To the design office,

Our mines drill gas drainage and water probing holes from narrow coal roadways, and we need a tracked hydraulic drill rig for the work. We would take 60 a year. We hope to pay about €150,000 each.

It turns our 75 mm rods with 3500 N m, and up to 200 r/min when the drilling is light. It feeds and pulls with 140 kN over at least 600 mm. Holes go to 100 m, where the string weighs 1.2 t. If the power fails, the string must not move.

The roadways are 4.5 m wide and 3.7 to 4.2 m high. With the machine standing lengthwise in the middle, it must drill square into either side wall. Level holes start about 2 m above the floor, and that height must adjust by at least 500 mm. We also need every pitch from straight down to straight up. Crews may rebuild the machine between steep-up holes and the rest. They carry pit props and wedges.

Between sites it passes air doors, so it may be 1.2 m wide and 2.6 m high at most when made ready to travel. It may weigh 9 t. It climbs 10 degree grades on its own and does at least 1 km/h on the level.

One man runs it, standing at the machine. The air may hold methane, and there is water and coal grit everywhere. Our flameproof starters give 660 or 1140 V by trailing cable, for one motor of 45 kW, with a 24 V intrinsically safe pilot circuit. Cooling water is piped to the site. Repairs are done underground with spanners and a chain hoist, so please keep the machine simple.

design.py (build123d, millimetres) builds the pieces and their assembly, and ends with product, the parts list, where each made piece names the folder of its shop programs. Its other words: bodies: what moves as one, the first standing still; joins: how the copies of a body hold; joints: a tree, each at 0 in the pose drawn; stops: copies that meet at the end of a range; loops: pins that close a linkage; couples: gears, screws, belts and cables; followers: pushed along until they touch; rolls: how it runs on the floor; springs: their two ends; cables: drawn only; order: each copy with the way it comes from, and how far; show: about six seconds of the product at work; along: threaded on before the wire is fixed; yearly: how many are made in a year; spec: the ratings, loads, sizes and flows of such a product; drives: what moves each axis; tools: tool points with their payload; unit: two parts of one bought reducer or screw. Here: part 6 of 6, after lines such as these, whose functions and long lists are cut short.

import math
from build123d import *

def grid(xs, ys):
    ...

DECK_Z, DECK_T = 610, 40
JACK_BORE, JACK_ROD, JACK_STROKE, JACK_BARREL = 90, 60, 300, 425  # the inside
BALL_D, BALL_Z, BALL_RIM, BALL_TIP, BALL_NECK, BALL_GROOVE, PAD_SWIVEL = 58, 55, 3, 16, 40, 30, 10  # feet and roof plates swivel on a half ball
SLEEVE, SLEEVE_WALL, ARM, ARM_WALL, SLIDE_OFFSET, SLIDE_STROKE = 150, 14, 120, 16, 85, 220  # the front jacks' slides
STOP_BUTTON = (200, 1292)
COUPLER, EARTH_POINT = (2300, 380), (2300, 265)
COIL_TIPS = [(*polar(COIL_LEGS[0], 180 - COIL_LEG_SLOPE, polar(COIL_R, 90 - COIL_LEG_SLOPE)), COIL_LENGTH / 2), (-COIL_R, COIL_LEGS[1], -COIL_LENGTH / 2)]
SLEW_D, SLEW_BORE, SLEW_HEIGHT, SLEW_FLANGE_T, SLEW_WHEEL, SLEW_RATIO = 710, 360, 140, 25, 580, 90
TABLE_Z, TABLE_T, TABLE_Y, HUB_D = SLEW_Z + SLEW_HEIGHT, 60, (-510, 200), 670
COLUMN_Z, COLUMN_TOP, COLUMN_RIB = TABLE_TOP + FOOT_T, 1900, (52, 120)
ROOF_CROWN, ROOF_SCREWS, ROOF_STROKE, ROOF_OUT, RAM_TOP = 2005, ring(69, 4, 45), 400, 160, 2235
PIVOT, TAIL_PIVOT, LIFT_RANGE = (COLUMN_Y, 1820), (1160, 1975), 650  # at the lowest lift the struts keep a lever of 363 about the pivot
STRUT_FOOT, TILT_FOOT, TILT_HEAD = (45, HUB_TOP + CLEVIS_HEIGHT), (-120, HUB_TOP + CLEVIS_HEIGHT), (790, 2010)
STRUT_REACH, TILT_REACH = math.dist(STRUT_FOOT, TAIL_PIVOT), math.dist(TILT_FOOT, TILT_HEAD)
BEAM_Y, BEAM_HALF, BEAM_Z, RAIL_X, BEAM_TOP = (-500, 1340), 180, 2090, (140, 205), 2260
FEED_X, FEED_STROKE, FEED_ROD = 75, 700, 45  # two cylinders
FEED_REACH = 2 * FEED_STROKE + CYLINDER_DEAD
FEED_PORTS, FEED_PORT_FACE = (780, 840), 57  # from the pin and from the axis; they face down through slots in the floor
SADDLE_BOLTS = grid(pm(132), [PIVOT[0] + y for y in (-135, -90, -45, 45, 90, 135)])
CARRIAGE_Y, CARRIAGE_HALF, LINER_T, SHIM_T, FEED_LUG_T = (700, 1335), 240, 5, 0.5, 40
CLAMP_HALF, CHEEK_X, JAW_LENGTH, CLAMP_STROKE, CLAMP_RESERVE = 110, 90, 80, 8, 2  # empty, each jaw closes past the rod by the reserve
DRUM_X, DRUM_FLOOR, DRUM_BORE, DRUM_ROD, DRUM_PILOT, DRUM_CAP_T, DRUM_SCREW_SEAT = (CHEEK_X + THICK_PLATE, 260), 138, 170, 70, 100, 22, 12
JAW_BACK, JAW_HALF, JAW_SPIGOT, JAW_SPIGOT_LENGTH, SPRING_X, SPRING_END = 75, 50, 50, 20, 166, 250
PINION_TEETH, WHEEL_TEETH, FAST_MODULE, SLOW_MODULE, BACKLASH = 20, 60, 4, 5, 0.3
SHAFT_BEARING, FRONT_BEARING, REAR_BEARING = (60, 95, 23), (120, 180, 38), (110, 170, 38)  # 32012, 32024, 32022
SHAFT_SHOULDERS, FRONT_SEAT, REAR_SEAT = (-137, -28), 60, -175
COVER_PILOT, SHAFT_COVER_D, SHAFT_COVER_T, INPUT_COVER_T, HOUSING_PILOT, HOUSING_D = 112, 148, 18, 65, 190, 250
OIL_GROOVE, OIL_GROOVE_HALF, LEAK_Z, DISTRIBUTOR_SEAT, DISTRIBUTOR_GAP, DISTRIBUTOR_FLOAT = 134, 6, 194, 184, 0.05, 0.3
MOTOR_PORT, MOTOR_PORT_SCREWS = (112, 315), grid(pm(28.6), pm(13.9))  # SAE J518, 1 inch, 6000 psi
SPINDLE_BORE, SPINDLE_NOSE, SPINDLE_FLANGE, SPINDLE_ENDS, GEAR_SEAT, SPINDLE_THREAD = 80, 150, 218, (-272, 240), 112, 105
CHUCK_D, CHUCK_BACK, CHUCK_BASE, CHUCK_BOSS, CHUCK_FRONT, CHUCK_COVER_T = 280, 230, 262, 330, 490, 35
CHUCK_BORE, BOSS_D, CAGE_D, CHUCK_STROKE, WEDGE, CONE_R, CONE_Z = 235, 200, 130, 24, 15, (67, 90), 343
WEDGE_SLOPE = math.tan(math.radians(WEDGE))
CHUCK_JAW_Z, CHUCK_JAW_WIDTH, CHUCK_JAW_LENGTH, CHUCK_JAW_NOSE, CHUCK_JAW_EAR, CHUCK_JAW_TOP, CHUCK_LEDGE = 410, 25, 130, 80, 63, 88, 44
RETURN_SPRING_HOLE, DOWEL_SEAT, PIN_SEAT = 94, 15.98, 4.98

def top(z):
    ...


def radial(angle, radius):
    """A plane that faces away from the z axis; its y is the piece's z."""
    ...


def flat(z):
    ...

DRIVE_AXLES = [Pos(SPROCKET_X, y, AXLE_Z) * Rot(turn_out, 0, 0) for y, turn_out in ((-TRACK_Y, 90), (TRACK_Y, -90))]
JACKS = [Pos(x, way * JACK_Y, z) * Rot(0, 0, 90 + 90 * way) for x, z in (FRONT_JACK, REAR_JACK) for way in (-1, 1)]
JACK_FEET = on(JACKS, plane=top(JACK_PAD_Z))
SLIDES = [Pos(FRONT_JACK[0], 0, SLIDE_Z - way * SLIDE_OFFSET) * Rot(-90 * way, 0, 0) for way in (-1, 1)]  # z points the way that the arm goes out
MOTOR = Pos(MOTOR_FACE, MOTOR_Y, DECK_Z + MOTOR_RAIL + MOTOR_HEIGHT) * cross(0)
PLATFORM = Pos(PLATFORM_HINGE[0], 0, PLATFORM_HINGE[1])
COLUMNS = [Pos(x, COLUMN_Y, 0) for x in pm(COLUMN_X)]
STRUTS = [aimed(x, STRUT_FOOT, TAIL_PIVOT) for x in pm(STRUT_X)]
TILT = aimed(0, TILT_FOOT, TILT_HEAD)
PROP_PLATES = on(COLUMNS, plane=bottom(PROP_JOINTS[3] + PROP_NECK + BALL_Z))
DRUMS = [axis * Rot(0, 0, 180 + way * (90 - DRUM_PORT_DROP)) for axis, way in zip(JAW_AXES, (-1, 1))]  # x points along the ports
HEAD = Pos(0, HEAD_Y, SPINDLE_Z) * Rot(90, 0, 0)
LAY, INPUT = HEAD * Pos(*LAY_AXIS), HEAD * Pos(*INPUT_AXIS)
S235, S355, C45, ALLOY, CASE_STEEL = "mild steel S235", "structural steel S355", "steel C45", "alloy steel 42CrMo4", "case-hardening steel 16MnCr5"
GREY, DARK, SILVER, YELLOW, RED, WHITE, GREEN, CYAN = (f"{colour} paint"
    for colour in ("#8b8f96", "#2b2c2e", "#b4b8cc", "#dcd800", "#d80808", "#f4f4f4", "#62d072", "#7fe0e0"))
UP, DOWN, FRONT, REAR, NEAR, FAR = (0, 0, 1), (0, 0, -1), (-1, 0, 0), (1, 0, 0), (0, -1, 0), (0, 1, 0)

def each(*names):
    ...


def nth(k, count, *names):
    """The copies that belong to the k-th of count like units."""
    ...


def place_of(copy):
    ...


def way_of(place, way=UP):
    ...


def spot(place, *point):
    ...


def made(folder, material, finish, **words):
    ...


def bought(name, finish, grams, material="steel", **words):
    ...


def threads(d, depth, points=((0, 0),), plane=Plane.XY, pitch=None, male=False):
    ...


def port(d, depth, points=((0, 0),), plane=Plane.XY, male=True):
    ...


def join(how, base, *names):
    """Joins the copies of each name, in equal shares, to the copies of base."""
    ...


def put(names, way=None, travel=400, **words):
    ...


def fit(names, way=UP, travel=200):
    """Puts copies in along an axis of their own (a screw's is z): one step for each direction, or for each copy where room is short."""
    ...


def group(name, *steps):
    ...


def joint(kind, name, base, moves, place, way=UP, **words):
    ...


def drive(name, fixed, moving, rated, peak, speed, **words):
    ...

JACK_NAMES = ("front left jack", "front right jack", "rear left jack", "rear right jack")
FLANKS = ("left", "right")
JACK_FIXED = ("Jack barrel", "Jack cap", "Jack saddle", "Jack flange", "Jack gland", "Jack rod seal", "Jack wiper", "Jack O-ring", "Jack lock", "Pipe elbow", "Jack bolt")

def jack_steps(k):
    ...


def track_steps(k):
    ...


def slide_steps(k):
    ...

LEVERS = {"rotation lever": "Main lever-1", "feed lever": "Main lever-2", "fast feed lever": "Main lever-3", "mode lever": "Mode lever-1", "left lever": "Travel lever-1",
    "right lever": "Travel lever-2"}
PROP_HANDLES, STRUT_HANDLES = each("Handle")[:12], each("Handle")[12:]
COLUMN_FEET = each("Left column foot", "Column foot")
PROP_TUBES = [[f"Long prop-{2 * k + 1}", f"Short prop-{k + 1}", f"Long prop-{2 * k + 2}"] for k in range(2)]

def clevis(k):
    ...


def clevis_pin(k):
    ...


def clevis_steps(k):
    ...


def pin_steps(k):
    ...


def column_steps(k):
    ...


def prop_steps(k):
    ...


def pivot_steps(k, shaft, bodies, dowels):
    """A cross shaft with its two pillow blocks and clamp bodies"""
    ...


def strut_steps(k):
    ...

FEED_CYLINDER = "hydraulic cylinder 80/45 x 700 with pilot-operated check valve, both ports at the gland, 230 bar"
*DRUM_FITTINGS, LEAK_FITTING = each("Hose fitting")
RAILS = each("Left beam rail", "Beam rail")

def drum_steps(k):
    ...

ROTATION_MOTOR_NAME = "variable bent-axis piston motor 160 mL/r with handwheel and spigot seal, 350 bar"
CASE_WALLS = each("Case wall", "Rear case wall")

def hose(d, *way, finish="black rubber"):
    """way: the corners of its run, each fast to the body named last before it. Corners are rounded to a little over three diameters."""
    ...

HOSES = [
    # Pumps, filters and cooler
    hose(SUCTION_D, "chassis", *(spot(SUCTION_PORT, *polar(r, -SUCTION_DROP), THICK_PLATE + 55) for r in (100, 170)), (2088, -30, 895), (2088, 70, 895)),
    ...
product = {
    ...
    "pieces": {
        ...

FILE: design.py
        "Pillow screw": {"bought": "ISO4762 M20x75", "finish": "blackened steel"},
        "Tail pillow screw": {"bought": "ISO4762 M20x90", "finish": "blackened steel"},
        "Pillow dowel": bought("hardened dowel pin ISO 8734 20 m6 x 40", "ground steel", 97),
        "Tail pillow dowel": bought("hardened dowel pin ISO 8734 20 m6 x 70", "ground steel", 170),
        "Beam floor": made("beam_floor", S355, YELLOW),
        "Beam web": made("beam_web", S355, YELLOW),
        "Beam rail": made("beam_rail", S355, YELLOW),
        "Left beam rail": made("left_beam_rail", S355, YELLOW),
        "Beam cover": made("beam_cover", S355, YELLOW),
        "Beam strap": made("beam_strap", S355, YELLOW),
        "Beam end": made("beam_end", S355, YELLOW),
        "Beam flange": made("beam_flange", S355, YELLOW),
        "Nose plate": made("nose_plate", S355, YELLOW),
        "Nose lug": made("nose_lug", S355, YELLOW),
        "Nose bolt": {"bought": "ISO4017 M20x50", "finish": "blackened steel"},
        "Saddle foot": made("saddle_foot", S355, YELLOW),
        "Saddle cheek": made("saddle_cheek", S355, YELLOW),
        "Saddle web": made("saddle_web", S355, YELLOW),
        "Saddle top": made("saddle_top", S355, YELLOW),
        "Saddle bolt": {"bought": "ISO4017 M20x45", "finish": "blackened steel"},
        "Saddle dowel": bought("hardened dowel pin ISO 8734 20 m6 x 40", "ground steel", 97),
        "Tail pad": made("tail_pad", S355, YELLOW),
        "Feed barrel": bought(FEED_CYLINDER, YELLOW, 27000, threads=port(20, 14, grid((0,), FEED_PORTS), radial(90, FEED_PORT_FACE), male=False)),
        "Feed rod": bought(FEED_CYLINDER, "chrome", 13500, threads=threads(36, 40, plane=top(FEED_REACH + FEED_LUG_T + 34), pitch=2, male=True)),
        "Feed adaptor": bought("long hose adaptor M20 x 1.5 with sealing ring, DN12, 400 bar", "zinc steel", 150, threads=port(20, 12)),
        "Feed pin": made("feed_pin", ALLOY, "zinc steel"),
        "Rod nut": bought("self-locking hexagon nut M36 x 2", "blackened steel", 390, threads=threads(36, 29, plane=top(29), pitch=2)),
        "Carriage plate": made("carriage_plate", S355, YELLOW),
        "Feed lug": made("feed_lug", S355, YELLOW),
        "Feed cheek": made("feed_cheek", S355, YELLOW),
        "Head dowel": bought("hardened dowel pin ISO 8734 20 m6 x 40", "ground steel", 97),
        "Liner": made("liner", "phosphor bronze", "bronze"),
        "Guide spacer": made("guide_spacer", "ductile iron", YELLOW),
        "Guide shim": made("guide_shim", "stainless steel 304", "stainless steel"),
        "Keeper liner": made("keeper_liner", "phosphor bronze", "bronze"),
        "Keeper": made("keeper", S355, YELLOW),
        "Keeper bolt": {"bought": "ISO4017 M16x80", "finish": "blackened steel"},
        "Way nipple": bought("grease nipple DIN 71412 A M6 x 1", "zinc steel", 3, threads=threads(6, 5.5, male=True)),
        "Eye bolt": bought("eye bolt DIN 580 M20, 1200 kg", "zinc steel", 450, threads=threads(20, 30, male=True)),
        "Clamp base": made("clamp_base", S355, GREY),
        "Clamp cheek": made("clamp_cheek", S355, GREY),
        "Clamp wall": made("clamp_wall", S355, GREY),
        "Clamp tie": made("clamp_tie", S355, "#55585c paint"),
        "Clamp rib": made("clamp_rib", S355, GREY),
        "Clamp bolt": {"bought": "ISO4017 M16x45", "finish": "blackened steel"},
        "Rod guide": made("rod_guide", ALLOY, "blackened steel"),
        "Rod guide screw": {"bought": "ISO4762 M10x30", "finish": "blackened steel"},
        "Clamp drum": made("clamp_drum", C45, "#a8adb4 paint"),
        "Drum cap": made("drum_cap", S355, GREY),
        "Drum O-ring": bought("O-ring 165 x 2.65, 90 Shore", "black rubber", 4, "rubber NBR"),
        "Drum screw": {"bought": "ISO4762 M12x180", "finish": "blackened steel"},
        "Clamp piston": made("clamp_piston", ALLOY, "chrome"),
        "Clamp jaw": made("clamp_jaw", CASE_STEEL, "blackened steel"),
        "Jaw screw": {"bought": "ISO4762 M10x40", "finish": "blackened steel"},
        "Disc springs": bought("disc spring stack, 7 x DIN 2093 A 160, free length 94.5, 81 kN as fitted", "blackened steel", 8200, "spring steel"),
        "Clamp rod seal": bought("rod seal 70 x 80 x 9", "#2860b0 plastic", 14, "TPU"),
        "Clamp bush": bought("wrapped bronze bush with graphite pockets 70 x 75 x 25", "bronze", 120, "phosphor bronze"),
        "Clamp wiper": bought("metal-cased wiper 70 x 80 x 5", "#2860b0 plastic", 16, "TPU"),
        "Clamp piston seal": bought("piston seal 170 x 155 x 9", "#2860b0 plastic", 40, "TPU"),
        "Hose fitting": bought("straight hose adaptor with taper stud M12 x 1.5, DN6, 315 bar", "zinc steel", 35, threads=port(12, 12)),
        "Head foot": made("head_foot", S355, YELLOW),
        "Case wall": made("case_wall", S355, YELLOW),
        "Rear case wall": made("rear_case_wall", S355, YELLOW),
        "Case side": made("case_side", S355, YELLOW),
        "Case flange": made("case_flange", S355, YELLOW),
        "Head rib": made("head_rib", S355, YELLOW),
        "Case lid": made("case_lid", S355, YELLOW),
        "Case gasket": made("case_gasket", "rubber NBR", "black rubber"),
        "Filler gasket": made("filler_gasket", "rubber NBR", "black rubber"),
        "Filler plate": made("filler_plate", S235, RED),
        "Case lid bolt": {"bought": "ISO4017 M10x30", "finish": "blackened steel"},
        "Filler bolt": {"bought": "ISO4017 M8x25", "finish": "blackened steel"},
        "Head bolt": {"bought": "ISO4017 M20x40", "finish": "blackened steel"},
        "Shaft cover": made("shaft_cover", C45, YELLOW),
        "Input cover": made("input_cover", C45, YELLOW),
        "Motor adapter": made("motor_adapter", C45, YELLOW),
        "Cover shim": made("cover_shim", "stainless steel 304", "stainless steel"),
        "Cover O-ring": bought("O-ring 107 x 2.65", "black rubber", 2, "rubber NBR"),
        "Housing O-ring": bought("O-ring 185 x 2.65", "black rubber", 4, "rubber NBR"),
        "Distributor O-ring": bought("O-ring 179 x 2.65", "black rubber", 4, "rubber NBR"),
        "Seal cover O-ring": bought("O-ring 165 x 2.65", "black rubber", 4, "rubber NBR"),
        "Copper ring": bought("sealing ring DIN 7603 A 10 x 14 x 1", "copper", 0.6, "copper"),
        "Shaft cover screw": {"bought": "ISO4762 M10x35", "finish": "blackened steel"},
        "Adapter screw": {"bought": "ISO4762 M10x50", "finish": "blackened steel"},
        "Input cover screw": {"bought": "ISO4762 M10x80", "finish": "blackened steel"},
        "Front housing": made("front_housing", C45, YELLOW),
        "Housing screw": {"bought": "ISO4762 M16x180", "finish": "blackened steel"},
        "Distributor": made("distributor", "phosphor bronze", "bronze"),
        "Distributor cover": made("distributor_cover", C45, YELLOW),
        "Distributor pin": bought("hardened dowel pin ISO 8734 5 m6 x 12", "ground steel", 2),
        "Distributor seal": bought("O-ring 178 x 3.5, polyurethane, 93 Shore", "#2860b0 plastic", 7, "TPU"),
        "Distributor screw": {"bought": "ISO4762 M12x40", "finish": "blackened steel"},
        "Rotary seal": bought("short-lipped pressure shaft seal 150 x 170 x 12 with dust lip, 3 bar", "black rubber", 75, "rubber NBR"),
        "Rear housing": made("rear_housing", C45, YELLOW),
        "Seal cover": made("seal_cover", C45, YELLOW),
        "Spindle seal": bought("short-lipped pressure shaft seal 100 x 120 x 12 with dust lip, 3 bar", "black rubber", 50, "rubber NBR"),
        "Rear housing screw": {"bought": "ISO4762 M16x110", "finish": "blackened steel"},
        "Lube filter": bought("pressure filter for the oil to chuck and bearings, 20 L/min, 315 bar, taper stud M16 x 1.5", "#10e0e8 paint", 2400, threads=port(16, 16)),
        "Overflow valve": bought("check valve 0.3 bar with hose stem, M20 x 1.5", "zinc steel", 140, threads=port(20, 14)),
        "Input pinion": made("input_pinion", CASE_STEEL, "steel"),
        "Lay shaft": made("lay_shaft", CASE_STEEL, "steel"),
        "Lay gear": made("lay_gear", CASE_STEEL, "steel"),

        "Spindle gear": made("spindle_gear", CASE_STEEL, "steel"),
        "Spindle": made("spindle", ALLOY, "steel", threads=threads(SPINDLE_THREAD, 18, plane=top(REAR_SEAT - REAR_BEARING[2] - 2), pitch=2, male=True)),
        "Spindle spacer": made("spindle_spacer", C45, "steel"),
        "Lay key": bought("parallel key DIN 6885 AB 20 x 12 x 36", "steel", 64),
        "Lay spacer": made("lay_spacer", C45, "steel"),
        "Spindle key": bought("parallel key DIN 6885 A 25 x 14 x 90", "steel", 230),
        "Locknut": bought("self-locking shaft nut KM 21, M105 x 2", "blackened steel", 850, threads=threads(SPINDLE_THREAD, 18, plane=top(18), pitch=2)),
        "Shaft bearing cup": bought("taper roller bearing 32012, 60 x 95 x 23", "ground steel", 200, "bearing steel 100Cr6"),
        "Shaft bearing cone": bought("taper roller bearing 32012, 60 x 95 x 23", "ground steel", 390, "bearing steel 100Cr6"),
        "Front bearing cup": bought("taper roller bearing 32024, 120 x 180 x 38", "ground steel", 1100, "bearing steel 100Cr6"),
        "Front bearing cone": bought("taper roller bearing 32024, 120 x 180 x 38", "ground steel", 2200, "bearing steel 100Cr6"),
        "Rear bearing cup": bought("taper roller bearing 32022, 110 x 170 x 38", "ground steel", 1000, "bearing steel 100Cr6"),
        "Rear bearing cone": bought("taper roller bearing 32022, 110 x 170 x 38", "ground steel", 2050, "bearing steel 100Cr6"),
        "Rotation motor": bought(ROTATION_MOTOR_NAME, CYAN, 50000, "cast iron",
            threads=[row for angle in (0, 180) for row in threads(12, 22, [(x, MOTOR_PORT[1] + z) for x, z in MOTOR_PORT_SCREWS], radial(angle, MOTOR_PORT[0]))]),
        "Rotation shaft": bought(ROTATION_MOTOR_NAME, "steel", 16000),
        "Rotation motor screw": {"bought": "ISO4762 M16x45", "finish": "blackened steel"},
        "Port elbow": bought("SAE flange elbow 1 inch with O-ring, 420 bar", "#241c28 paint", 2400),
        "Port screw": {"bought": "ISO4762 M12x80", "finish": "blackened steel"},
        "Chuck body": made("chuck_body", ALLOY, "#6c7076 paint"),
        "Cage dowel": bought("hardened dowel pin ISO 8734 16 m6 x 40", "ground steel", 62),
        "Jaw cage": made("jaw_cage", ALLOY, "steel"),
        "Chuck shell": made("chuck_shell", C45, "#b8bcc4 paint"),
        "Chuck piston": made("chuck_piston", ALLOY, "steel"),
        "Chuck cover": made("chuck_cover", ALLOY, "#6c7076 paint"),
        "Chuck jaw": made("chuck_jaw", CASE_STEEL, "blackened steel"),
        "Jaw spring": made("jaw_spring", "spring steel", "steel"),
        "Return spring": made("return_spring", "spring steel", "steel"),
        "Chuck O-ring": bought("O-ring 229 x 3.5, 90 Shore", "black rubber", 9, "rubber NBR"),
        "Boss seal": bought("rod seal 200 x 215 x 9, 400 bar", "#2860b0 plastic", 50, "TPU"),
        "Chuck piston seal": bought("piston seal 235 x 220 x 9, 400 bar", "#2860b0 plastic", 55, "TPU"),
        "Oil way O-ring": bought("O-ring 13 x 2, 90 Shore", "black rubber", 0.2, "rubber NBR"),
        "Chuck screw": {"bought": "ISO4762 M12x80", "finish": "blackened steel"},
        "Shell screw": {"bought": "ISO4762 M12x50", "finish": "blackened steel"},
        "Chuck cover screw": {"bought": "ISO4762 M12x55", "finish": "blackened steel"},
        "Chuck nipple": bought("grease nipple DIN 71412 A M6 x 1", "zinc steel", 3, threads=threads(6, 5.5, male=True)),
    },
    "bodies": {
        "chassis": ["Deck plate-1"],
        **{f"{flank} sprocket": nth(k, 2, "Sprocket", "Travel hub", "Sprocket screw") for k, flank in enumerate(FLANKS)},
        **{copy.lower(): [copy] for copy in each("Idler wheel", "Roller shell", "Carrier shell")},
        **{f"{flank} arm": nth(k, 2, "Slide arm", "Slide plate", "Slide rod", "Slide rod screw") + nth(k, 4, *JACK_FIXED) for k, flank in enumerate(FLANKS)},
        **{f"{name} ram": nth(k, 4, "Jack rod", "Jack piston", "Jack piston seal", "Piston O-ring") for k, name in enumerate(JACK_NAMES)},
        **{f"{name} foot": [*nth(k, 4, "Jack foot", "Foot screw"), f"Ball retainer-{k + 1}"] for k, name in enumerate(JACK_NAMES)},
        "pump drive": each("Motor rotor", "Coupling", "Pump shaft"),
        **{f"{name} body": [copy] for name, copy in LEVERS.items()},
        "platform": each("Platform plate", "Platform rib", "Platform tie", "Ramp stringer", "Ramp plate", "Ramp foot", "Platform shelf", "Gusset"),
        "lock pin": ["Lock pin-1"],
        "table": [*each("Slew ring", "Table", "Table screw", "Hub plate", "Hub cover", "Hub cover bolt", "Column foot", "Left column foot",
            "Column", "Column rib", "Column collar", "Column bolt", "Roof barrel", "Roof barrel bolt", "Clevis bolt", "Clevis dowel", "Union rotor", "Union screw"),
            *(copy for k in range(3) for copy in clevis(k) + clevis_pin(k))],
        "worm": ["Slew worm-1"],
        **{f"prop {k + 1}": nth(k, 2, "Roof ram", "Prop spigot", "Long prop", "Short prop", "Prop head", "Prop bolt", "Prop nut") + PROP_HANDLES[6 * k:][:6]
            for k in range(2)},
        **{f"roof plate {k + 1}": [*nth(k, 2, "Prop plate", "Spike", "Prop plate screw"), f"Ball retainer-{k + 5}"] for k in range(2)},
        "sleeves": each("Pitch shaft", "Sleeve body", "Sleeve cap", "Sleeve bolt") + nth(0, 2, "Shaft screw"),
        "strut clamps": each("Tail shaft", "Strut clamp", "Strut clamp cap", "Strut clamp screw") + nth(1, 2, "Shaft screw"),
        **{f"strut {k + 1}": nth(k, 2, "Strut", "Strut cap", "Strut eye") + STRUT_HANDLES[2 * k:][:2] for k in range(2)},
        "tilt barrel": ["Tilt barrel-1"],
        "tilt rod": ["Tilt rod-1"],
        "beam": [*each("Beam floor", "Beam web", "Beam rail", "Left beam rail", "Beam cover", "Beam strap", "Beam end", "Beam flange", "Nose plate", "Nose bolt",
            "Nose lug", "Saddle foot", "Saddle cheek", "Saddle web", "Saddle top", "Saddle bolt", "Saddle dowel", "Tail pad", "Feed barrel", "Feed adaptor", "Feed pin",
            "Pillow block", "Pivot bush", "Pillow screw", "Tail pillow screw", "Pillow dowel", "Tail pillow dowel", "Beam clevis bolt", "Beam clevis dowel",
            "Clamp base", "Clamp cheek", "Clamp wall", "Clamp tie", "Clamp rib", "Clamp bolt", "Rod guide", "Rod guide screw", "Clamp drum", "Drum cap", "Drum O-ring",
            "Drum screw", "Disc springs", "Clamp rod seal", "Clamp bush", "Clamp wiper"), *clevis(3), *clevis_pin(3), *nth(2, 3, "Pin washer", "Pin bolt"), *DRUM_FITTINGS],
        **{f"clamp jaw {k + 1}": nth(k, 2, "Clamp piston", "Clamp jaw", "Jaw screw", "Clamp piston seal") for k in range(2)},
        "carriage": [*each("Carriage plate", "Feed lug", "Feed cheek", "Head dowel", "Liner", "Guide spacer", "Guide shim", "Keeper liner", "Keeper", "Keeper bolt",
            "Way nipple", "Eye bolt", "Feed rod", "Rod nut", "Head foot", "Case wall", "Rear case wall", "Case side", "Case flange", "Head rib", "Case lid",
            "Filler plate", "Case lid bolt", "Filler bolt", "Head bolt", "Shaft cover", "Input cover", "Motor adapter", "Shaft cover screw", "Adapter screw",
            "Input cover screw", "Front housing", "Housing screw", "Distributor", "Distributor cover", "Distributor pin", "Distributor seal", "Distributor screw",
            "Rotary seal", "Rear housing", "Seal cover", "Spindle seal", "Rear housing screw", "Case gasket", "Filler gasket", "Cover shim", "Cover O-ring",
            "Housing O-ring", "Distributor O-ring", "Seal cover O-ring", "Copper ring", "Lube filter", "Overflow valve", "Shaft bearing cup", "Front bearing cup",
            "Rear bearing cup", "Rotation motor", "Rotation motor screw", "Port elbow", "Port screw"), LEAK_FITTING, *each("Drain plug")[1:]],
        "lay shaft": each("Lay shaft", "Lay gear", "Lay key", "Lay spacer") + nth(0, 2, "Shaft bearing cone"),
        "input shaft": each("Input pinion", "Rotation shaft") + nth(1, 2, "Shaft bearing cone"),
        "spindle": each("Spindle", "Spindle gear", "Spindle key", "Spindle spacer", "Locknut", "Front bearing cone", "Rear bearing cone", "Chuck body", "Jaw cage",
            "Cage dowel", "Chuck shell", "Chuck cover", "Jaw spring", "Return spring", "Chuck O-ring", "Oil way O-ring", "Chuck screw", "Shell screw",
            "Chuck cover screw", "Chuck nipple"),
        "chuck piston": each("Chuck piston", "Chuck piston seal", "Boss seal"),
        **{copy.lower(): [copy] for copy in each("Chuck jaw")},
    },
    "joins": [
        *join("weld", "Deck plate", "Main web", "Bulkhead", "Front plate", "Rear plate", "Deck skirt", "Tail deck", "Slew seat"),
        *join("weld", "Drive bulkhead", "Main web", "Track inner plate"), *join("weld", "Belly plate", "Union strap"),
        *join("weld", "Front plate", "Main web", "Bumper rib"), *join("weld", "Rear plate", "Main web", "Tail web"),
        *join("weld", "Tail deck", "Tail web", "Tail side", "Tail cheek", "Tail end"), *join("weld", "Tail floor", "Tail side", "Tail end"),
        *([web, other, "weld"] for web in each("Main web") for other in each("Belly plate", "Bulkhead", "Cross member")),
        *([a, b, "weld"] for a in each("Cross member") for b in each("Track inner plate")),
        *([a, b, "weld"] for a in each("Slide sleeve") for b in each("Bumper rib")),
        *join("weld", "Track inner plate", "Track roof", "Track end plate"), *join("weld", "Track outer plate", "Track roof", "Track end plate", "Track rim"),
        *([guide, wall, "weld"] for k, wall in enumerate(("Track outer plate-1", "Track inner plate-1", "Track inner plate-2", "Track outer plate-2"))
            for guide in nth(k, 4, "Idler guide")),
        *([eye, wall, "weld"] for eye, wall in zip(each("Lifting ring"),
            ("Track outer plate-1", "Track outer plate-1", "Track outer plate-2", "Track outer plate-2", "Tail side-1", "Deck skirt-1", "Tail side-2", "Deck skirt-2",
            "Tank trough-1", "Tank trough-1"))),
        *join("press", "Jack gland", "Jack O-ring"), *join("press", "Jack rod", "Piston O-ring"), *join("weld", "Jack barrel", "Jack cap", "Jack saddle"),
        *join("weld", "Jack flange", "Jack saddle"), *join("weld", "Slide plate", "Slide arm"),
        *join("weld", "Deck plate", "Motor rail"), *join("weld", "Tail end", "Platform lug", "Platform stop"), ["Coupling-1", "Motor rotor-1", "press"],
        ["Coupling-1", "Pump shaft-1", "press"],
        *join("weld", "Stand base", "Stand leg", "Stand sill"), *join("weld", "Stand rail", "Stand leg", "Rail sleeve"),
        *join("weld", "Tank trough", "Tank cover wall", "Tank back wall", "Tank baffle", "Tank top", "Suction ring", "Filter bracket"),
        *([boss, wall, "weld"] for boss, wall in zip(each("Tank boss"), each("Tank trough", "Tank back wall"))),
        *join("weld", "Tank top", "Tank cover wall", "Tank back wall"), *join("weld", "Tank cover wall", "Cover ring"), *join("weld", "Filter bracket", "Filter rib"),
        *([clip, wall, "weld"] for k, wall in enumerate(each("Tank cover wall", "Tank back wall")) for clip in nth(k, 2, "Tank clip")),
        *join("weld", "Console base", "Console side", "Console post"), *join("weld", "Console side", "Console post"), *join("weld", "Console shelf", "Console side"),
        *join("weld", "Console desk", "Console side", "Grab rail"), *join("weld", "Console apron", "Staple"),
        *join("weld", "Platform plate", "Platform rib", "Platform tie", "Ramp stringer", "Platform shelf", "Gusset"),
        *join("weld", "Ramp plate", "Ramp stringer", "Ramp foot"),
        *join("weld", "Column", "Column rib"), *join("weld", "Column collar", "Column rib"),
        *([foot, other, "weld"] for k, foot in enumerate(COLUMN_FEET) for other in nth(k, 2, "Column", "Column rib")),
        *([tube, copy, "weld"] for n, tube in enumerate(PROP_TUBES[0] + PROP_TUBES[1]) for copy in (f"Prop spigot-{n + 1}", *PROP_HANDLES[2 * n:][:2])),
        *([base, lug, "weld"] for k in range(4) for base, *lugs in [clevis(k)] for lug in lugs),
        *join("weld", "Strut", "Strut cap"), *([f"Strut eye-{k + 1}", f"Strut cap-{2 * k + 1}", "weld"] for k in range(2)),
        *([handle, f"Strut-{n // 2 + 1}", "weld"] for n, handle in enumerate(STRUT_HANDLES)),
        *join("press", "Pillow block", "Pivot bush"), *join("press", "Table", "Clevis dowel"), *join("press", "Beam floor", "Beam clevis dowel"),
        *([dowel, f"Pillow block-{n // 2 + 1}", "press"] for n, dowel in enumerate(each("Pillow dowel", "Tail pillow dowel"))),
        *join("press", "Saddle top", "Saddle dowel"),
        *join("weld", "Beam floor", "Beam web", "Beam end", "Beam flange"),
        *([rail, other, "weld"] for rail, web in zip(RAILS, each("Beam web")) for other in (web, *each("Beam cover", "Beam strap", "Beam end", "Beam flange"))),
        *join("weld", "Nose plate", "Nose lug"),
        *join("weld", "Saddle foot", "Saddle cheek", "Saddle web"), *join("weld", "Saddle top", "Saddle cheek", "Saddle web"),
        *join("weld", "Carriage plate", "Feed lug", "Feed cheek"), *join("weld", "Feed lug", "Feed cheek"), *join("press", "Carriage plate", "Head dowel"),
        *join("weld", "Clamp base", "Clamp cheek", "Clamp wall", "Clamp rib"), *join("weld", "Clamp cheek", "Clamp rib"), *join("press", "Drum cap", "Drum O-ring"),
        *join("press", "Clamp drum", "Clamp bush", "Clamp wiper"),
        *([wall, other, "weld"] for wall in each("Clamp wall") for other in each("Clamp cheek", "Clamp tie")),
        *join("weld", "Head foot", "Case side", "Head rib"), *join("weld", "Case flange", "Case side"),
        *([wall, other, "weld"] for k, wall in enumerate(CASE_WALLS) for other in each("Head foot", "Case flange", "Case side") + nth(k, 2, "Head rib")),
        *([cone, shaft, "press"] for k, shaft in enumerate(each("Lay shaft", "Input pinion")) for cone in nth(k, 2, "Shaft bearing cone")),
        *join("press", "Spindle", "Front bearing cone"), *join("press", "Seal cover", "Spindle seal"), *join("press", "Distributor", "Distributor seal"),
        *join("press", "Distributor cover", "Rotary seal", "Distributor pin"),
        *([cover, seal, "press"] for cover, seal in zip(each("Shaft cover", "Input cover", "Motor adapter", "Front housing", "Rear housing", "Distributor cover",
            "Seal cover"), each("Cover O-ring", "Housing O-ring", "Distributor O-ring", "Seal cover O-ring"))),
        *join("press", "Chuck body", "Chuck O-ring", "Cage dowel"),
    ],
    "joints": [
        *(joint("hinge", f"{flank} track", "chassis", f"{flank} sprocket", Pos(DRIVE_AXLES[k].position), FAR) for k, flank in enumerate(FLANKS)),
        *(joint("hinge", f"{copy.lower()} axle", "chassis", copy.lower(), place_of(copy), DOWN) for copy in each("Idler wheel", "Roller shell", "Carrier shell")),
        *(joint("slide", f"{flank} slide", "chassis", f"{flank} arm", SLIDES[k], range=[0, SLIDE_STROKE]) for k, flank in enumerate(FLANKS)),
        *(joint("slide", name, ("left arm", "right arm", "chassis", "chassis")[k], f"{name} ram", JACKS[k], DOWN, range=[0, JACK_STROKE])
            for k, name in enumerate(JACK_NAMES)),
        *(joint("ball", f"{name} ball", f"{name} ram", f"{name} foot", JACK_FEET[k] * flat(BALL_Z), range=[-PAD_SWIVEL, PAD_SWIVEL], slack=True)
            for k, name in enumerate(JACK_NAMES)),
        joint("hinge", "pump motor", "chassis", "pump drive", MOTOR),
        *(joint("hinge", name, "chassis", f"{name} body", place_of(copy), FAR, range=[-18, 18], holds_by=[copy, copy.split()[0] + " valve-1"])
            for name, copy in LEVERS.items()),
        joint("slide", "platform lock", "chassis", "lock pin", place_of("Lock pin-1"), range=[0, 110], loose=True),
        joint("hinge", "platform", "chassis", "platform", PLATFORM, FAR, range=[0, 90], after={"platform lock": 110}, holds_by=["Platform plate-1", "Lock pin-1"]),
        joint("hinge", "azimuth", "chassis", "table", flat(TABLE_Z), range=[-70, 220]),
        joint("hinge", "azimuth worm", "chassis", "worm", place_of("Slew worm-1")),
        *(joint("slide", f"roof prop {k + 1}", "table", f"prop {k + 1}", COLUMNS[k] * flat(COLUMN_TOP), range=[-ROOF_OUT, ROOF_STROKE - ROOF_OUT]) for k in range(2)),
        *(joint("ball", f"roof ball {k + 1}", f"prop {k + 1}", f"roof plate {k + 1}", PROP_PLATES[k] * flat(BALL_Z), range=[-PAD_SWIVEL, PAD_SWIVEL], slack=True)
            for k in range(2)),
        joint("slide", "lift", "table", "sleeves", Pos(0, *PIVOT), range=[-LIFT_RANGE, 0], after={"pitch": 0}, holds_by=["Sleeve cap-1", "Column-1"]),
        # The rig drills from 90 degrees down to 90 up. Above 20 the beam is bolted on end for end and goes through the same swing; one rigging is given
        joint("hinge", "pitch", "sleeves", "beam", Pos(0, *PIVOT), REAR, range=[-20, 90], after={"lift": -LIFT_RANGE}),
        joint("hinge", "strut swivel", "beam", "strut clamps", Pos(0, *TAIL_PIVOT), REAR),
        *(joint("slide", f"strut slide {k + 1}", "strut clamps", f"strut {k + 1}", STRUTS[k] * flat(STRUT_REACH),
            holds_by=[f"Strut clamp cap-{k + 1}", f"Strut-{k + 1}"]) for k in range(2)),
        joint("hinge", "tilt foot", "table", "tilt barrel", TILT, REAR),
        joint("slide", "tilt stroke", "tilt barrel", "tilt rod", TILT),
        joint("slide", "feed", "beam", "carriage", Pos(0, CARRIAGE_Y[0], BEAM_TOP), NEAR, range=[0, FEED_STROKE]),
        *(joint("slide", f"clamp {k + 1}", "beam", f"clamp jaw {k + 1}", DRUMS[k] * flat(DRUM_FLOOR), range=[0, CLAMP_STROKE]) for k in range(2)),
        joint("hinge", "spindle", "carriage", "spindle", HEAD),
        joint("hinge", "lay shaft", "carriage", "lay shaft", LAY),
        joint("hinge", "input shaft", "carriage", "input shaft", INPUT),
        joint("slide", "chuck", "spindle", "chuck piston", HEAD * flat(CHUCK_BOSS), range=[0, CHUCK_STROKE]),
        *(joint("slide", f"{copy.lower()} slide", "spindle", copy.lower(), place_of(copy), range=[-CHUCK_STROKE * WEDGE_SLOPE, 0]) for copy in each("Chuck jaw")),
    ],
    "drives": [
        *(drive(f"{flank} track", *nth(k, 2, "Travel motor", "Travel hub"), 6000, 7500, 115, brake=True) for k, flank in enumerate(FLANKS)),
        *(drive(f"{flank} slide", *nth(k, 2, "Slide barrel", "Slide rod"), 16000, 26000, 60) for k, flank in enumerate(FLANKS)),
        *(drive(name, *nth(k, 4, "Jack barrel", "Jack rod"), 100000, 133000, 35, brake=True) for k, name in enumerate(JACK_NAMES)),
        drive("pump motor", "Motor stator-1", "Motor rotor-1", 290, 640, 8880),
        drive("azimuth", "Slew housing-1", "Slew worm-1", 15000, 22000, 3.5, brake=True),
        *(drive(f"roof prop {k + 1}", *nth(k, 2, "Roof barrel", "Roof ram"), 50000, 63000, 28, brake=True) for k in range(2)),
        # The cylinder's lever changes with the pose: the first figure is its least push, the second its push where the beam's weight asks most
        drive("pitch", "Tilt barrel-1", "Tilt rod-1", 13800, 27000, 3, brake=True),
        # Both cylinders together: 230 bar on their rod sides gives 158 kN, of which the guides take 18, and 157 bar on their full faces draws back with the same.
        # Drilling across the tracks at full lift, jacks and props hold 60 kN of feed and 30 kN of pull, to which relief valves of 87 and 30 bar keep it.
        # For more, pit props of the mine are wedged from the roadway's walls against beam end and nose plate, and take the force past columns and turntable
        drive("feed", "Feed barrel-1", "Feed rod-1", 140000, 158000, 200, brake=True),
        # The clamp is opened by oil. Its springs shut it with 96 kN a jaw, and for breaking a joint 100 bar behind them makes that 320 kN
        *(drive(f"clamp {k + 1}", *nth(k, 2, "Clamp drum", "Clamp piston"), 130000, 188000, 6) for k in range(2)),
        drive("spindle", "Rotation motor-1", "Rotation shaft-1", 3500, 4100, 1200),
        drive("chuck", "Chuck shell-1", "Chuck piston-1", 200000, 251000, 17),
    ],
    "order": [
        # The chassis is welded on the deck plate
        put("Deck plate-1"), put(each("Main web"), DOWN), put(each("Bulkhead"), DOWN), put(each("Front plate", "Rear plate"), DOWN), put(each("Deck skirt"), DOWN),
        put(each("Cross member"), DOWN), put("Drive bulkhead-1", DOWN), group("belly", put("Belly plate-1"), put("Union strap-1", UP)), put("@belly", DOWN),
        put("Tail deck-1", REAR), put(each("Tail web"), DOWN), put(each("Tail cheek"), DOWN), put(each("Tail side"), DOWN), put("Tail end-1", REAR),
        put("Tail floor-1", DOWN), put("Slew seat-1", UP),
        put(each("Bumper rib"), FRONT), put(each("Slide sleeve"), NEAR), put(each("Motor rail"), UP), put(each("Platform lug"), REAR), put("Platform stop-1", REAR),
        *(step for k in range(2) for guides in [nth(k, 2, "Idler guide")[::1 - 2 * k]] for out in [(NEAR, FAR)[k]] for step in (
            group(f"outer wall {k + 1}", put(nth(k, 2, "Track outer plate")), put(guides[:2], (FAR, NEAR)[k]), put(nth(k, 2, "Track rim"), out)),
            put(nth(k, 2, "Track inner plate"), out), put(guides[2:], out), put(nth(k, 2, "Track end plate"), out), put(nth(k, 2, "Track roof"), out),
            put(f"@outer wall {k + 1}", out))),
        *fit(each("Lifting ring")[:8]),
        *track_steps(0), *track_steps(1), *slide_steps(0), *slide_steps(1), *(step for k in range(4) for step in jack_steps(k)),
        # Motor and pumps
        group("pump set", put(each("Motor stator", "Motor rotor")), put("Coupling-1", REAR), put("Bell housing-1", REAR), *fit(each("Bell bolt")),
            *fit(each("Bell nut"), travel=25), put(each("Pump housing", "Pump shaft"), REAR), *fit(each("Pump screw"), travel=50),
            put("Auxiliary pump-1", REAR), *fit(each("Auxiliary pump screw"))),
        put("@pump set", UP), *fit(each("Motor bolt"), travel=60), put("Supply coupler-1", UP), *fit(each("Coupler bolt"), travel=35), put("Earth lug-1", UP),
        put("Earth bolt-1", UP),
        # Tank
        group("stand", put("Stand base-1"), put(each("Stand leg"), UP), put(each("Stand sill"), UP), put(each("Stand rail"), UP), *fit(each("Rail sleeve")),
            put("Oil cooler-1", UP), *fit(each("Cooler bolt")), *fit(each("Water valve"))),
        put("@stand", UP), *fit(each("Stand bolt")),
        group("tank side", put("Tank cover wall-1"), put("Cover ring-1", NEAR)),
        group("tank", put("Tank trough-1"), put("Tank baffle-1", UP), put("Tank back wall-1", FAR), put("@tank side", NEAR), put("Tank top-1", UP),
            put(each("Suction ring", "Filter bracket"), REAR), put("Filter rib-1", REAR), *fit(each("Tank clip")), *fit(each("Lifting ring")[8:]),
            *fit(each("Tank boss")), put("Drain plug-1", DOWN), put("Level glass-1", FRONT),
            *(put(nut, path=[(120, 0, 0), (0, 0, 600)]) for nut in each("Level glass nut")),
            put("Cover gasket-1", NEAR), put("Tank cover-1", NEAR), *fit(each("Cover bolt")), put(each("Lid gasket"), UP), put(each("Filter lid", "Breather lid"), UP),
            *fit(each("Lid bolt")),
            put(each("Return filter", "Breather"), UP), *fit(each("Return filter bolt")), put("Suction filter-1", REAR), *fit(each("Suction filter screw")),
            put("Pressure filter-1", REAR), *fit(each("Pressure filter bolt"))),
        put("@tank", UP), *fit(each("Clip bolt"), travel=95), *fit(each("Clip nut"), travel=25),
        # Console and platform
        group("apron", put("Console apron-1"), put("Staple-1", REAR), put("Stop button-1", REAR), put("Stop button nut-1", FRONT)),
        group("console", put("Console base-1"), put(each("Console post"), UP), put(each("Console side"), UP), put("Console shelf-1", UP), put("Console desk-1", UP),
            put(each("Grab rail"), UP),
            *(put(nth(k, 5, "Gauge", "Gauge dial"), way_of(place_of("Gauge-1"))) for k in range(5)), *fit(each("Gauge nut")),
            put("Auxiliary valve-1", REAR), *fit(each("Auxiliary valve bolt"), travel=40), put(each("Main valve", "Main lever"), REAR),
            put(each("Mode valve", "Mode lever"), REAR), *fit(each("Valve bolt"), travel=40),
            put(each("Travel valve", "Travel lever"), UP), *fit(each("Travel valve screw")), *fit(each("Travel valve nut"), travel=20), put("@apron", REAR),
            *fit(each("Apron bolt"))),
        put("@console", UP), *(put(copy, path=[(0, 0, 200), (-200, 0, 0), (0, 300 * (-1, 1)[k % 2], 0)]) for k, copy in enumerate(each("Console bolt"))),
        group("platform", put("Platform plate-1"), put(each("Platform rib"), REAR), put(each("Platform tie", "Ramp stringer", "Platform shelf"), REAR),
            put(each("Gusset"), REAR), put("Ramp plate-1", UP), put(each("Ramp foot"), UP)),
        put("@platform", REAR), put(each("Platform spring"), REAR), put("Platform shaft-1", NEAR),
        *fit(each("Platform washer")), *fit(each("Platform bolt")), put("Lock pin-1", UP),
        # Turntable
        put(each("Slew housing", "Slew ring", "Slew worm"), UP), *fit(each("Slew foot screw")),
        group("table", put("Table-1"), put(each("Union housing", "Union rotor"), DOWN), *fit(each("Union screw"), travel=85)),
        put("@table", UP, 600), *fit(each("Table screw")), *fit(each("Union strap bolt")),
        put(each("Clevis dowel"), UP), put("Hub plate-1", UP), put("Hub cover-1", UP), *fit(each("Hub cover bolt")),
        *column_steps(0), *column_steps(1), *clevis_steps(2), *fit(nth(2, 3, "Clevis bolt")),
        # Feed beam and rod clamp
        group("feed cylinders", put("Nose plate-1"), put(each("Nose lug"), FAR), *(put(nth(k, 2, "Feed barrel", "Feed rod"), FAR) for k in range(2)), put("Feed pin-1", REAR),
            *fit(nth(2, 3, "Pin washer")), *fit(nth(2, 3, "Pin bolt"))),
        group("saddle", put("Saddle foot-1"), put("Saddle web-1", UP), put(each("Saddle cheek"), UP), put("Saddle top-1", UP), put(each("Saddle dowel"), UP)),
        group("carriage", put("Carriage plate-1"), put("Feed lug-1", DOWN), put(each("Feed cheek"), DOWN), put(each("Head dowel"), UP)),
        group("rod clamp", put("Clamp base-1"), put(each("Clamp wall"), UP), put("Clamp cheek-1", FRONT), put("Clamp cheek-2", REAR), put(each("Clamp tie"), NEAR),
            put(each("Clamp rib"), UP), *drum_steps(0), *drum_steps(1), *fit(each("Rod guide")), *fit(each("Rod guide screw"))),
        pivot_steps(0, "Pitch shaft-1", "Sleeve body", "Pillow dowel"), pivot_steps(1, "Tail shaft-1", "Strut clamp", "Tail pillow dowel"),
        group("beam", put("Beam floor-1"), put(each("Beam web"), UP), put(RAILS, UP), put(each("Beam cover", "Beam strap"), UP), put("Beam end-1", FAR),
            put("Beam flange-1", NEAR), put(each("Beam clevis dowel"), DOWN),
            put("@saddle", DOWN),
            *(put(copy, path=[(0, 0, -50), (-x / 2, 0, 0), (0, math.copysign(400, y - PIVOT[0]), 0)]) for copy, (x, y) in zip(each("Saddle bolt"), SADDLE_BOLTS)),
            put("@pivot 1", DOWN), *fit(each("Pillow screw")), put("Tail pad-1", DOWN),
            put("@pivot 2", DOWN), *fit(each("Tail pillow screw")), *clevis_steps(3), *fit(each("Beam clevis bolt")),
            put(each("Liner"), UP), put("@carriage", UP), put("@feed cylinders", NEAR), *fit(each("Nose bolt")), *fit(each("Rod nut")), *fit(each("Feed adaptor")),
            *(put(copy, (FRONT, REAR)[k % 2]) for k, copy in enumerate(each("Guide spacer", "Guide shim", "Keeper liner", "Keeper"))), *fit(each("Keeper bolt")),
            *fit(each("Way nipple"), travel=20), put("Eye bolt-1", UP), put("@rod clamp", UP), *fit(each("Clamp bolt"), travel=50)),
        put("@beam", UP), *fit(each("Sleeve cap"), REAR), *fit(each("Sleeve bolt")),
        put(each("Tilt barrel", "Tilt rod"), path=[(0, 150, 0), (-700, 0, 0)]), *pin_steps(2), *pin_steps(3), *strut_steps(0), *strut_steps(1),
        # Rotary head and chuck
        group("distributor cover", put("Distributor cover-1"), put("Rotary seal-1", NEAR), put(each("Distributor O-ring", "Distributor pin"), FAR), *fit([LEAK_FITTING])),
        group("distributor", put("Distributor-1"), put("Distributor seal-1", FAR), put("Distributor seal-2", NEAR)),
        group("spindle", put("Spindle-1"), put("@distributor cover", FAR), put("@distributor", FAR), put("Front bearing cone-1", FAR), *fit(each("Spindle key"))),
        group("lay shaft", put("Lay shaft-1"), put("Shaft bearing cone-1", NEAR), *fit(each("Lay key"))),
        group("input shaft", put("Input pinion-1"), put("Shaft bearing cone-3", NEAR)),
        *(group(f"cover {k + 1}", put(cover), *fit([f"Shaft bearing cup-{k + 1}"]), *fit([f"Cover shim-{k + 1}"], DOWN), *fit([f"Cover O-ring-{k + 1}"], DOWN))
            for k, cover in enumerate(each("Shaft cover", "Input cover", "Motor adapter"))),
        group("seal cover", put("Seal cover-1"), put("Spindle seal-1", NEAR), put("Seal cover O-ring-1", NEAR)),
        *(group(housing.lower(), put(f"{housing}-1"), *fit([f"Housing O-ring-{k + 1}"], DOWN)) for k, housing in enumerate(("Front housing", "Rear housing"))),
        group("chuck", put("Chuck body-1"), put(each("Cage dowel"), NEAR), put("Chuck O-ring-1", NEAR), put("Oil way O-ring-1", FAR),
            put("Chuck shell-1", NEAR), *fit(each("Shell screw"))),
        group("chuck piston", put("Chuck piston-1"), put("Chuck piston seal-1", FAR), put("Boss seal-1", FAR)),
        group("jaws", put("Jaw cage-1"), *fit(each("Jaw spring")), *fit(each("Chuck jaw")), put("@chuck piston", FAR)),
        group("head", put("Head foot-1"), put(CASE_WALLS, UP), put("Case side-1", FRONT), put("Case side-2", REAR), put(each("Head rib"), UP),
            put("Case flange-1", UP),
            put("Spindle gear-1", UP, 600), put("Lay gear-1", UP), put("@lay shaft", NEAR), put("@input shaft", NEAR),
            put("Lay spacer-1", FAR), put(["Shaft bearing cone-2", "Shaft bearing cone-4"], FAR),
            put("@cover 1", NEAR), put("@cover 2", FAR), *fit(each("Shaft cover screw")), put("@cover 3", NEAR), *fit(each("Input cover screw")), put("@cover 4", FAR),
            *fit(each("Copper ring")), *fit(each("Adapter screw")),
            put("@front housing", NEAR), *fit(each("Housing screw")), put("Front bearing cup-1", NEAR), put("@spindle", NEAR, 600), *fit(each("Distributor screw")),
            put("Spindle spacer-1", FAR), put("@rear housing", FAR), put("Rear bearing cup-1", FAR), put("Rear bearing cone-1", FAR), put("Locknut-1", FAR),
            put("@seal cover", FAR), *fit(each("Rear housing screw")),
            put(each("Rotation motor", "Rotation shaft"), FAR), *fit(each("Rotation motor screw"), travel=50), *fit(each("Port elbow")), *fit(each("Port screw")),
            *fit(each("Drain plug")[1:]), *fit(each("Overflow valve")), put("Case gasket-1", UP), put("Case lid-1", UP), *fit(each("Case lid bolt")),
            put("Filler gasket-1", UP), put("Filler plate-1", UP), *fit(each("Filler bolt")), put("Lube filter-1", UP),
            put("@chuck", NEAR), *fit(each("Chuck screw"), travel=300), put("@jaws", NEAR), put(each("Return spring"), NEAR), put("Chuck cover-1", NEAR),
            *fit(each("Chuck cover screw", "Chuck nipple"))),
        put("@head", UP), *fit(each("Head bolt"), travel=50), *prop_steps(0), *prop_steps(1),
    ],
    "loops": [{"between": [f"strut {k + 1}", "table"], "at": spot(STRUTS[k], 0, 0, 0), "axis": REAR}
        for k in range(2)] + [{"between": ["tilt rod", "beam"], "at": [0, *TILT_HEAD], "axis": REAR}],
    "stops": [{"joint": "platform", "at": 90, "between": ["Platform rib-2", "Platform stop-1"]}],
    "couples": [
        *({"follows": f"idler wheel-{k + 1} axle", "drive": f"{flank} track", "between": [f"Idler wheel-{k + 1}", f"Sprocket-{k + 1}"], "belt": f"Track chain-{k + 1}"}
            for k, flank in enumerate(FLANKS)),
        {"follows": "azimuth worm", "drive": "azimuth", "ratio": SLEW_RATIO, "between": ["Slew worm-1", "Slew ring-1"], "unit": True},
        {"follows": "lay shaft", "drive": "spindle", "ratio": -WHEEL_TEETH / PINION_TEETH, "between": ["Lay shaft-1", "Spindle gear-1"]},
        {"follows": "input shaft", "drive": "lay shaft", "ratio": -WHEEL_TEETH / PINION_TEETH, "between": ["Input pinion-1", "Lay gear-1"]},
    ],
    "followers": [{"joint": f"{copy.lower()} slide", "between": [copy, "Chuck piston-1"], "toward": 1} for copy in each("Chuck jaw")],
    "springs": [
        *({"copy": copy, "from": ["spindle", spot(place_of(copy), 0, 0, 0)], "to": [f"chuck jaw-{k // 2 + 1}", spot(place_of(copy), 0, 0, CHUCK_JAW_EAR - CHUCK_LEDGE)]}
            for k, copy in enumerate(each("Jaw spring"))),
        *({"copy": copy, "from": ["chuck piston", spot(place_of(copy), 0, 0, 0)], "to": ["spindle", spot(place_of(copy), 0, 0, RETURN_SPRING_HOLE + CHUCK_STROKE)]}
            for copy in each("Return spring")),
        *({"copy": copy, "from": ["chassis", spot(place_of(copy), *COIL_TIPS[0])], "to": ["platform", spot(place_of(copy), *COIL_TIPS[1])]}
            for copy in each("Platform spring")),
        *({"copy": f"Disc springs-{k + 1}", "from": [f"clamp jaw {k + 1}", spot(drum, 0, 0, SPRING_X)], "to": ["beam", spot(drum, 0, 0, SPRING_END)]}
            for k, drum in enumerate(DRUMS)),
    ],
    # The head carries a few rods; the rest of the string lies in the hole, and in a steep hole its weight is part of the feed force
    "tools": [{"on": "Chuck body-1", "at": spot(HEAD, 0, 0, CHUCK_JAW_Z), "payload_kg": 150}],
    # Supply: 1140 V three-phase, 28 A (49 A at 660 V), from the mine's flameproof starter, which stands apart and holds the fuses and the overload
    #   and earth-leakage relays, by trailing cable to the coupler; from there 3 x 16 mm2 and earth to the pump motor, the only electric drive,
    #   and 16 mm2 from the coupler's earth contact to the frame's own bolt.
    # Pilot circuit: 24 V, under 0.1 A and intrinsically safe, from the starter through the coupler's pilot contacts to the stop button (2 x 1.5 mm2).
    #   Pressing it drops the contactor: both pumps stop, the track brakes and the rod clamp close by their springs, and the check valves hold the cylinders.
    # Oil: both pumps draw through the suction filter. The main pump (118 L/min at 21 MPa, 23 MPa at most) feeds the main and travel valves for spindle,
    #   feed and tracks; the auxiliary pump (14 L/min, 21 MPa) feeds the auxiliary and mode valves for each jack, both slides, slew, tilt, both props,
    #   chuck and clamp. The travel valve's load signal passes the main valve's shuttle, so that the pump follows whichever asks more.
    #   The oil returns through the cooler and the return filter; the motors' and the pump's leak oil and the mode valve's drain go straight to the tank.
    #   There are no encoders and no circuit board.
    "cables": [
        hose(34, "chassis", (1520, 195, 1240), (1800, 195, 1240), (2060, 300, 1030), (*COUPLER, 1030), (*COUPLER, 760)),
        hose(10, "chassis", (2350, 380, 700), (2395, 380, 700), (2395, 380, 1100), (2395, *STOP_BUTTON), (2541, *STOP_BUTTON), finish="#2860b0 plastic"),
        hose(8, "chassis", (EARTH_POINT[0] - 40, EARTH_POINT[1], DECK_Z + 5), (2225, EARTH_POINT[1], DECK_Z + 5), (2225, EARTH_POINT[1], 700), (*EARTH_POINT, 700),
            (COUPLER[0], COUPLER[1] - 45, 700), finish="#70b020 plastic"),
        *HOSES,
    ],
    "rolls": {"along": [1, 0, 0], "wheels": [[f"{flank} track", f"Sprocket-{k + 1}"] for k, flank in enumerate(FLANKS)]},
    "show": [
        {"move": {"roll": -500, "platform lock": 110}, "seconds": 1},
        {"move": {"left slide": SLIDE_STROKE, "right slide": SLIDE_STROKE, "platform": 90}, "seconds": 0.6},
        {"move": {**{name: 125 if "front" in name else 155 for name in JACK_NAMES}, "lift": -400, "pitch": 0}, "seconds": 0.8},
        {"move": {"azimuth": 20, "lift": -400, "pitch": -12}, "seconds": 1},
        {"move": {"roof prop 1": 200, "roof prop 2": 200, "chuck": CHUCK_STROKE, "clamp 1": CLAMP_STROKE, "clamp 2": CLAMP_STROKE, "rotation lever": 15,
            "feed lever": 15}, "seconds": 0.5},
        {"move": {"spindle": 1080, "feed": FEED_STROKE, "pump motor": 3600}, "seconds": 2, "steady": True},
        {"move": {"chuck": 0, "clamp 1": 0, "clamp 2": 0, "rotation lever": 0, "feed lever": -15}, "seconds": 0.3},
        {"move": {"feed": 0}, "seconds": 0.8},
    ],
    "spec": {
        "grams": 7800000,
        "volts": 1140,
        "watts": 45000,
        "loads": [
            {"joint": "spindle", "newton_metres": 3500},
            {"joint": "feed", "newtons": 140000},
            {"in": "Jack barrel-1", "bar": 210},
            {"in": "Clamp drum-1", "bar": 100},  # behind the mode valve's reducer
            *({"in": copy, "bar": 0.05} for copy in each("Tank cover", "Filter lid", "Breather lid")),  # the tank breathes to the air
        ],
        "flows": [{"of": "oil", "bar": 210, "in": spot(HEAD, 0, HOUSING_D / 2 - 20, OIL_GROOVE), "out": spot(HEAD, BOSS_D / 2 + 6, 0, CHUCK_BASE + 21), "bore": 5}],
    },
}
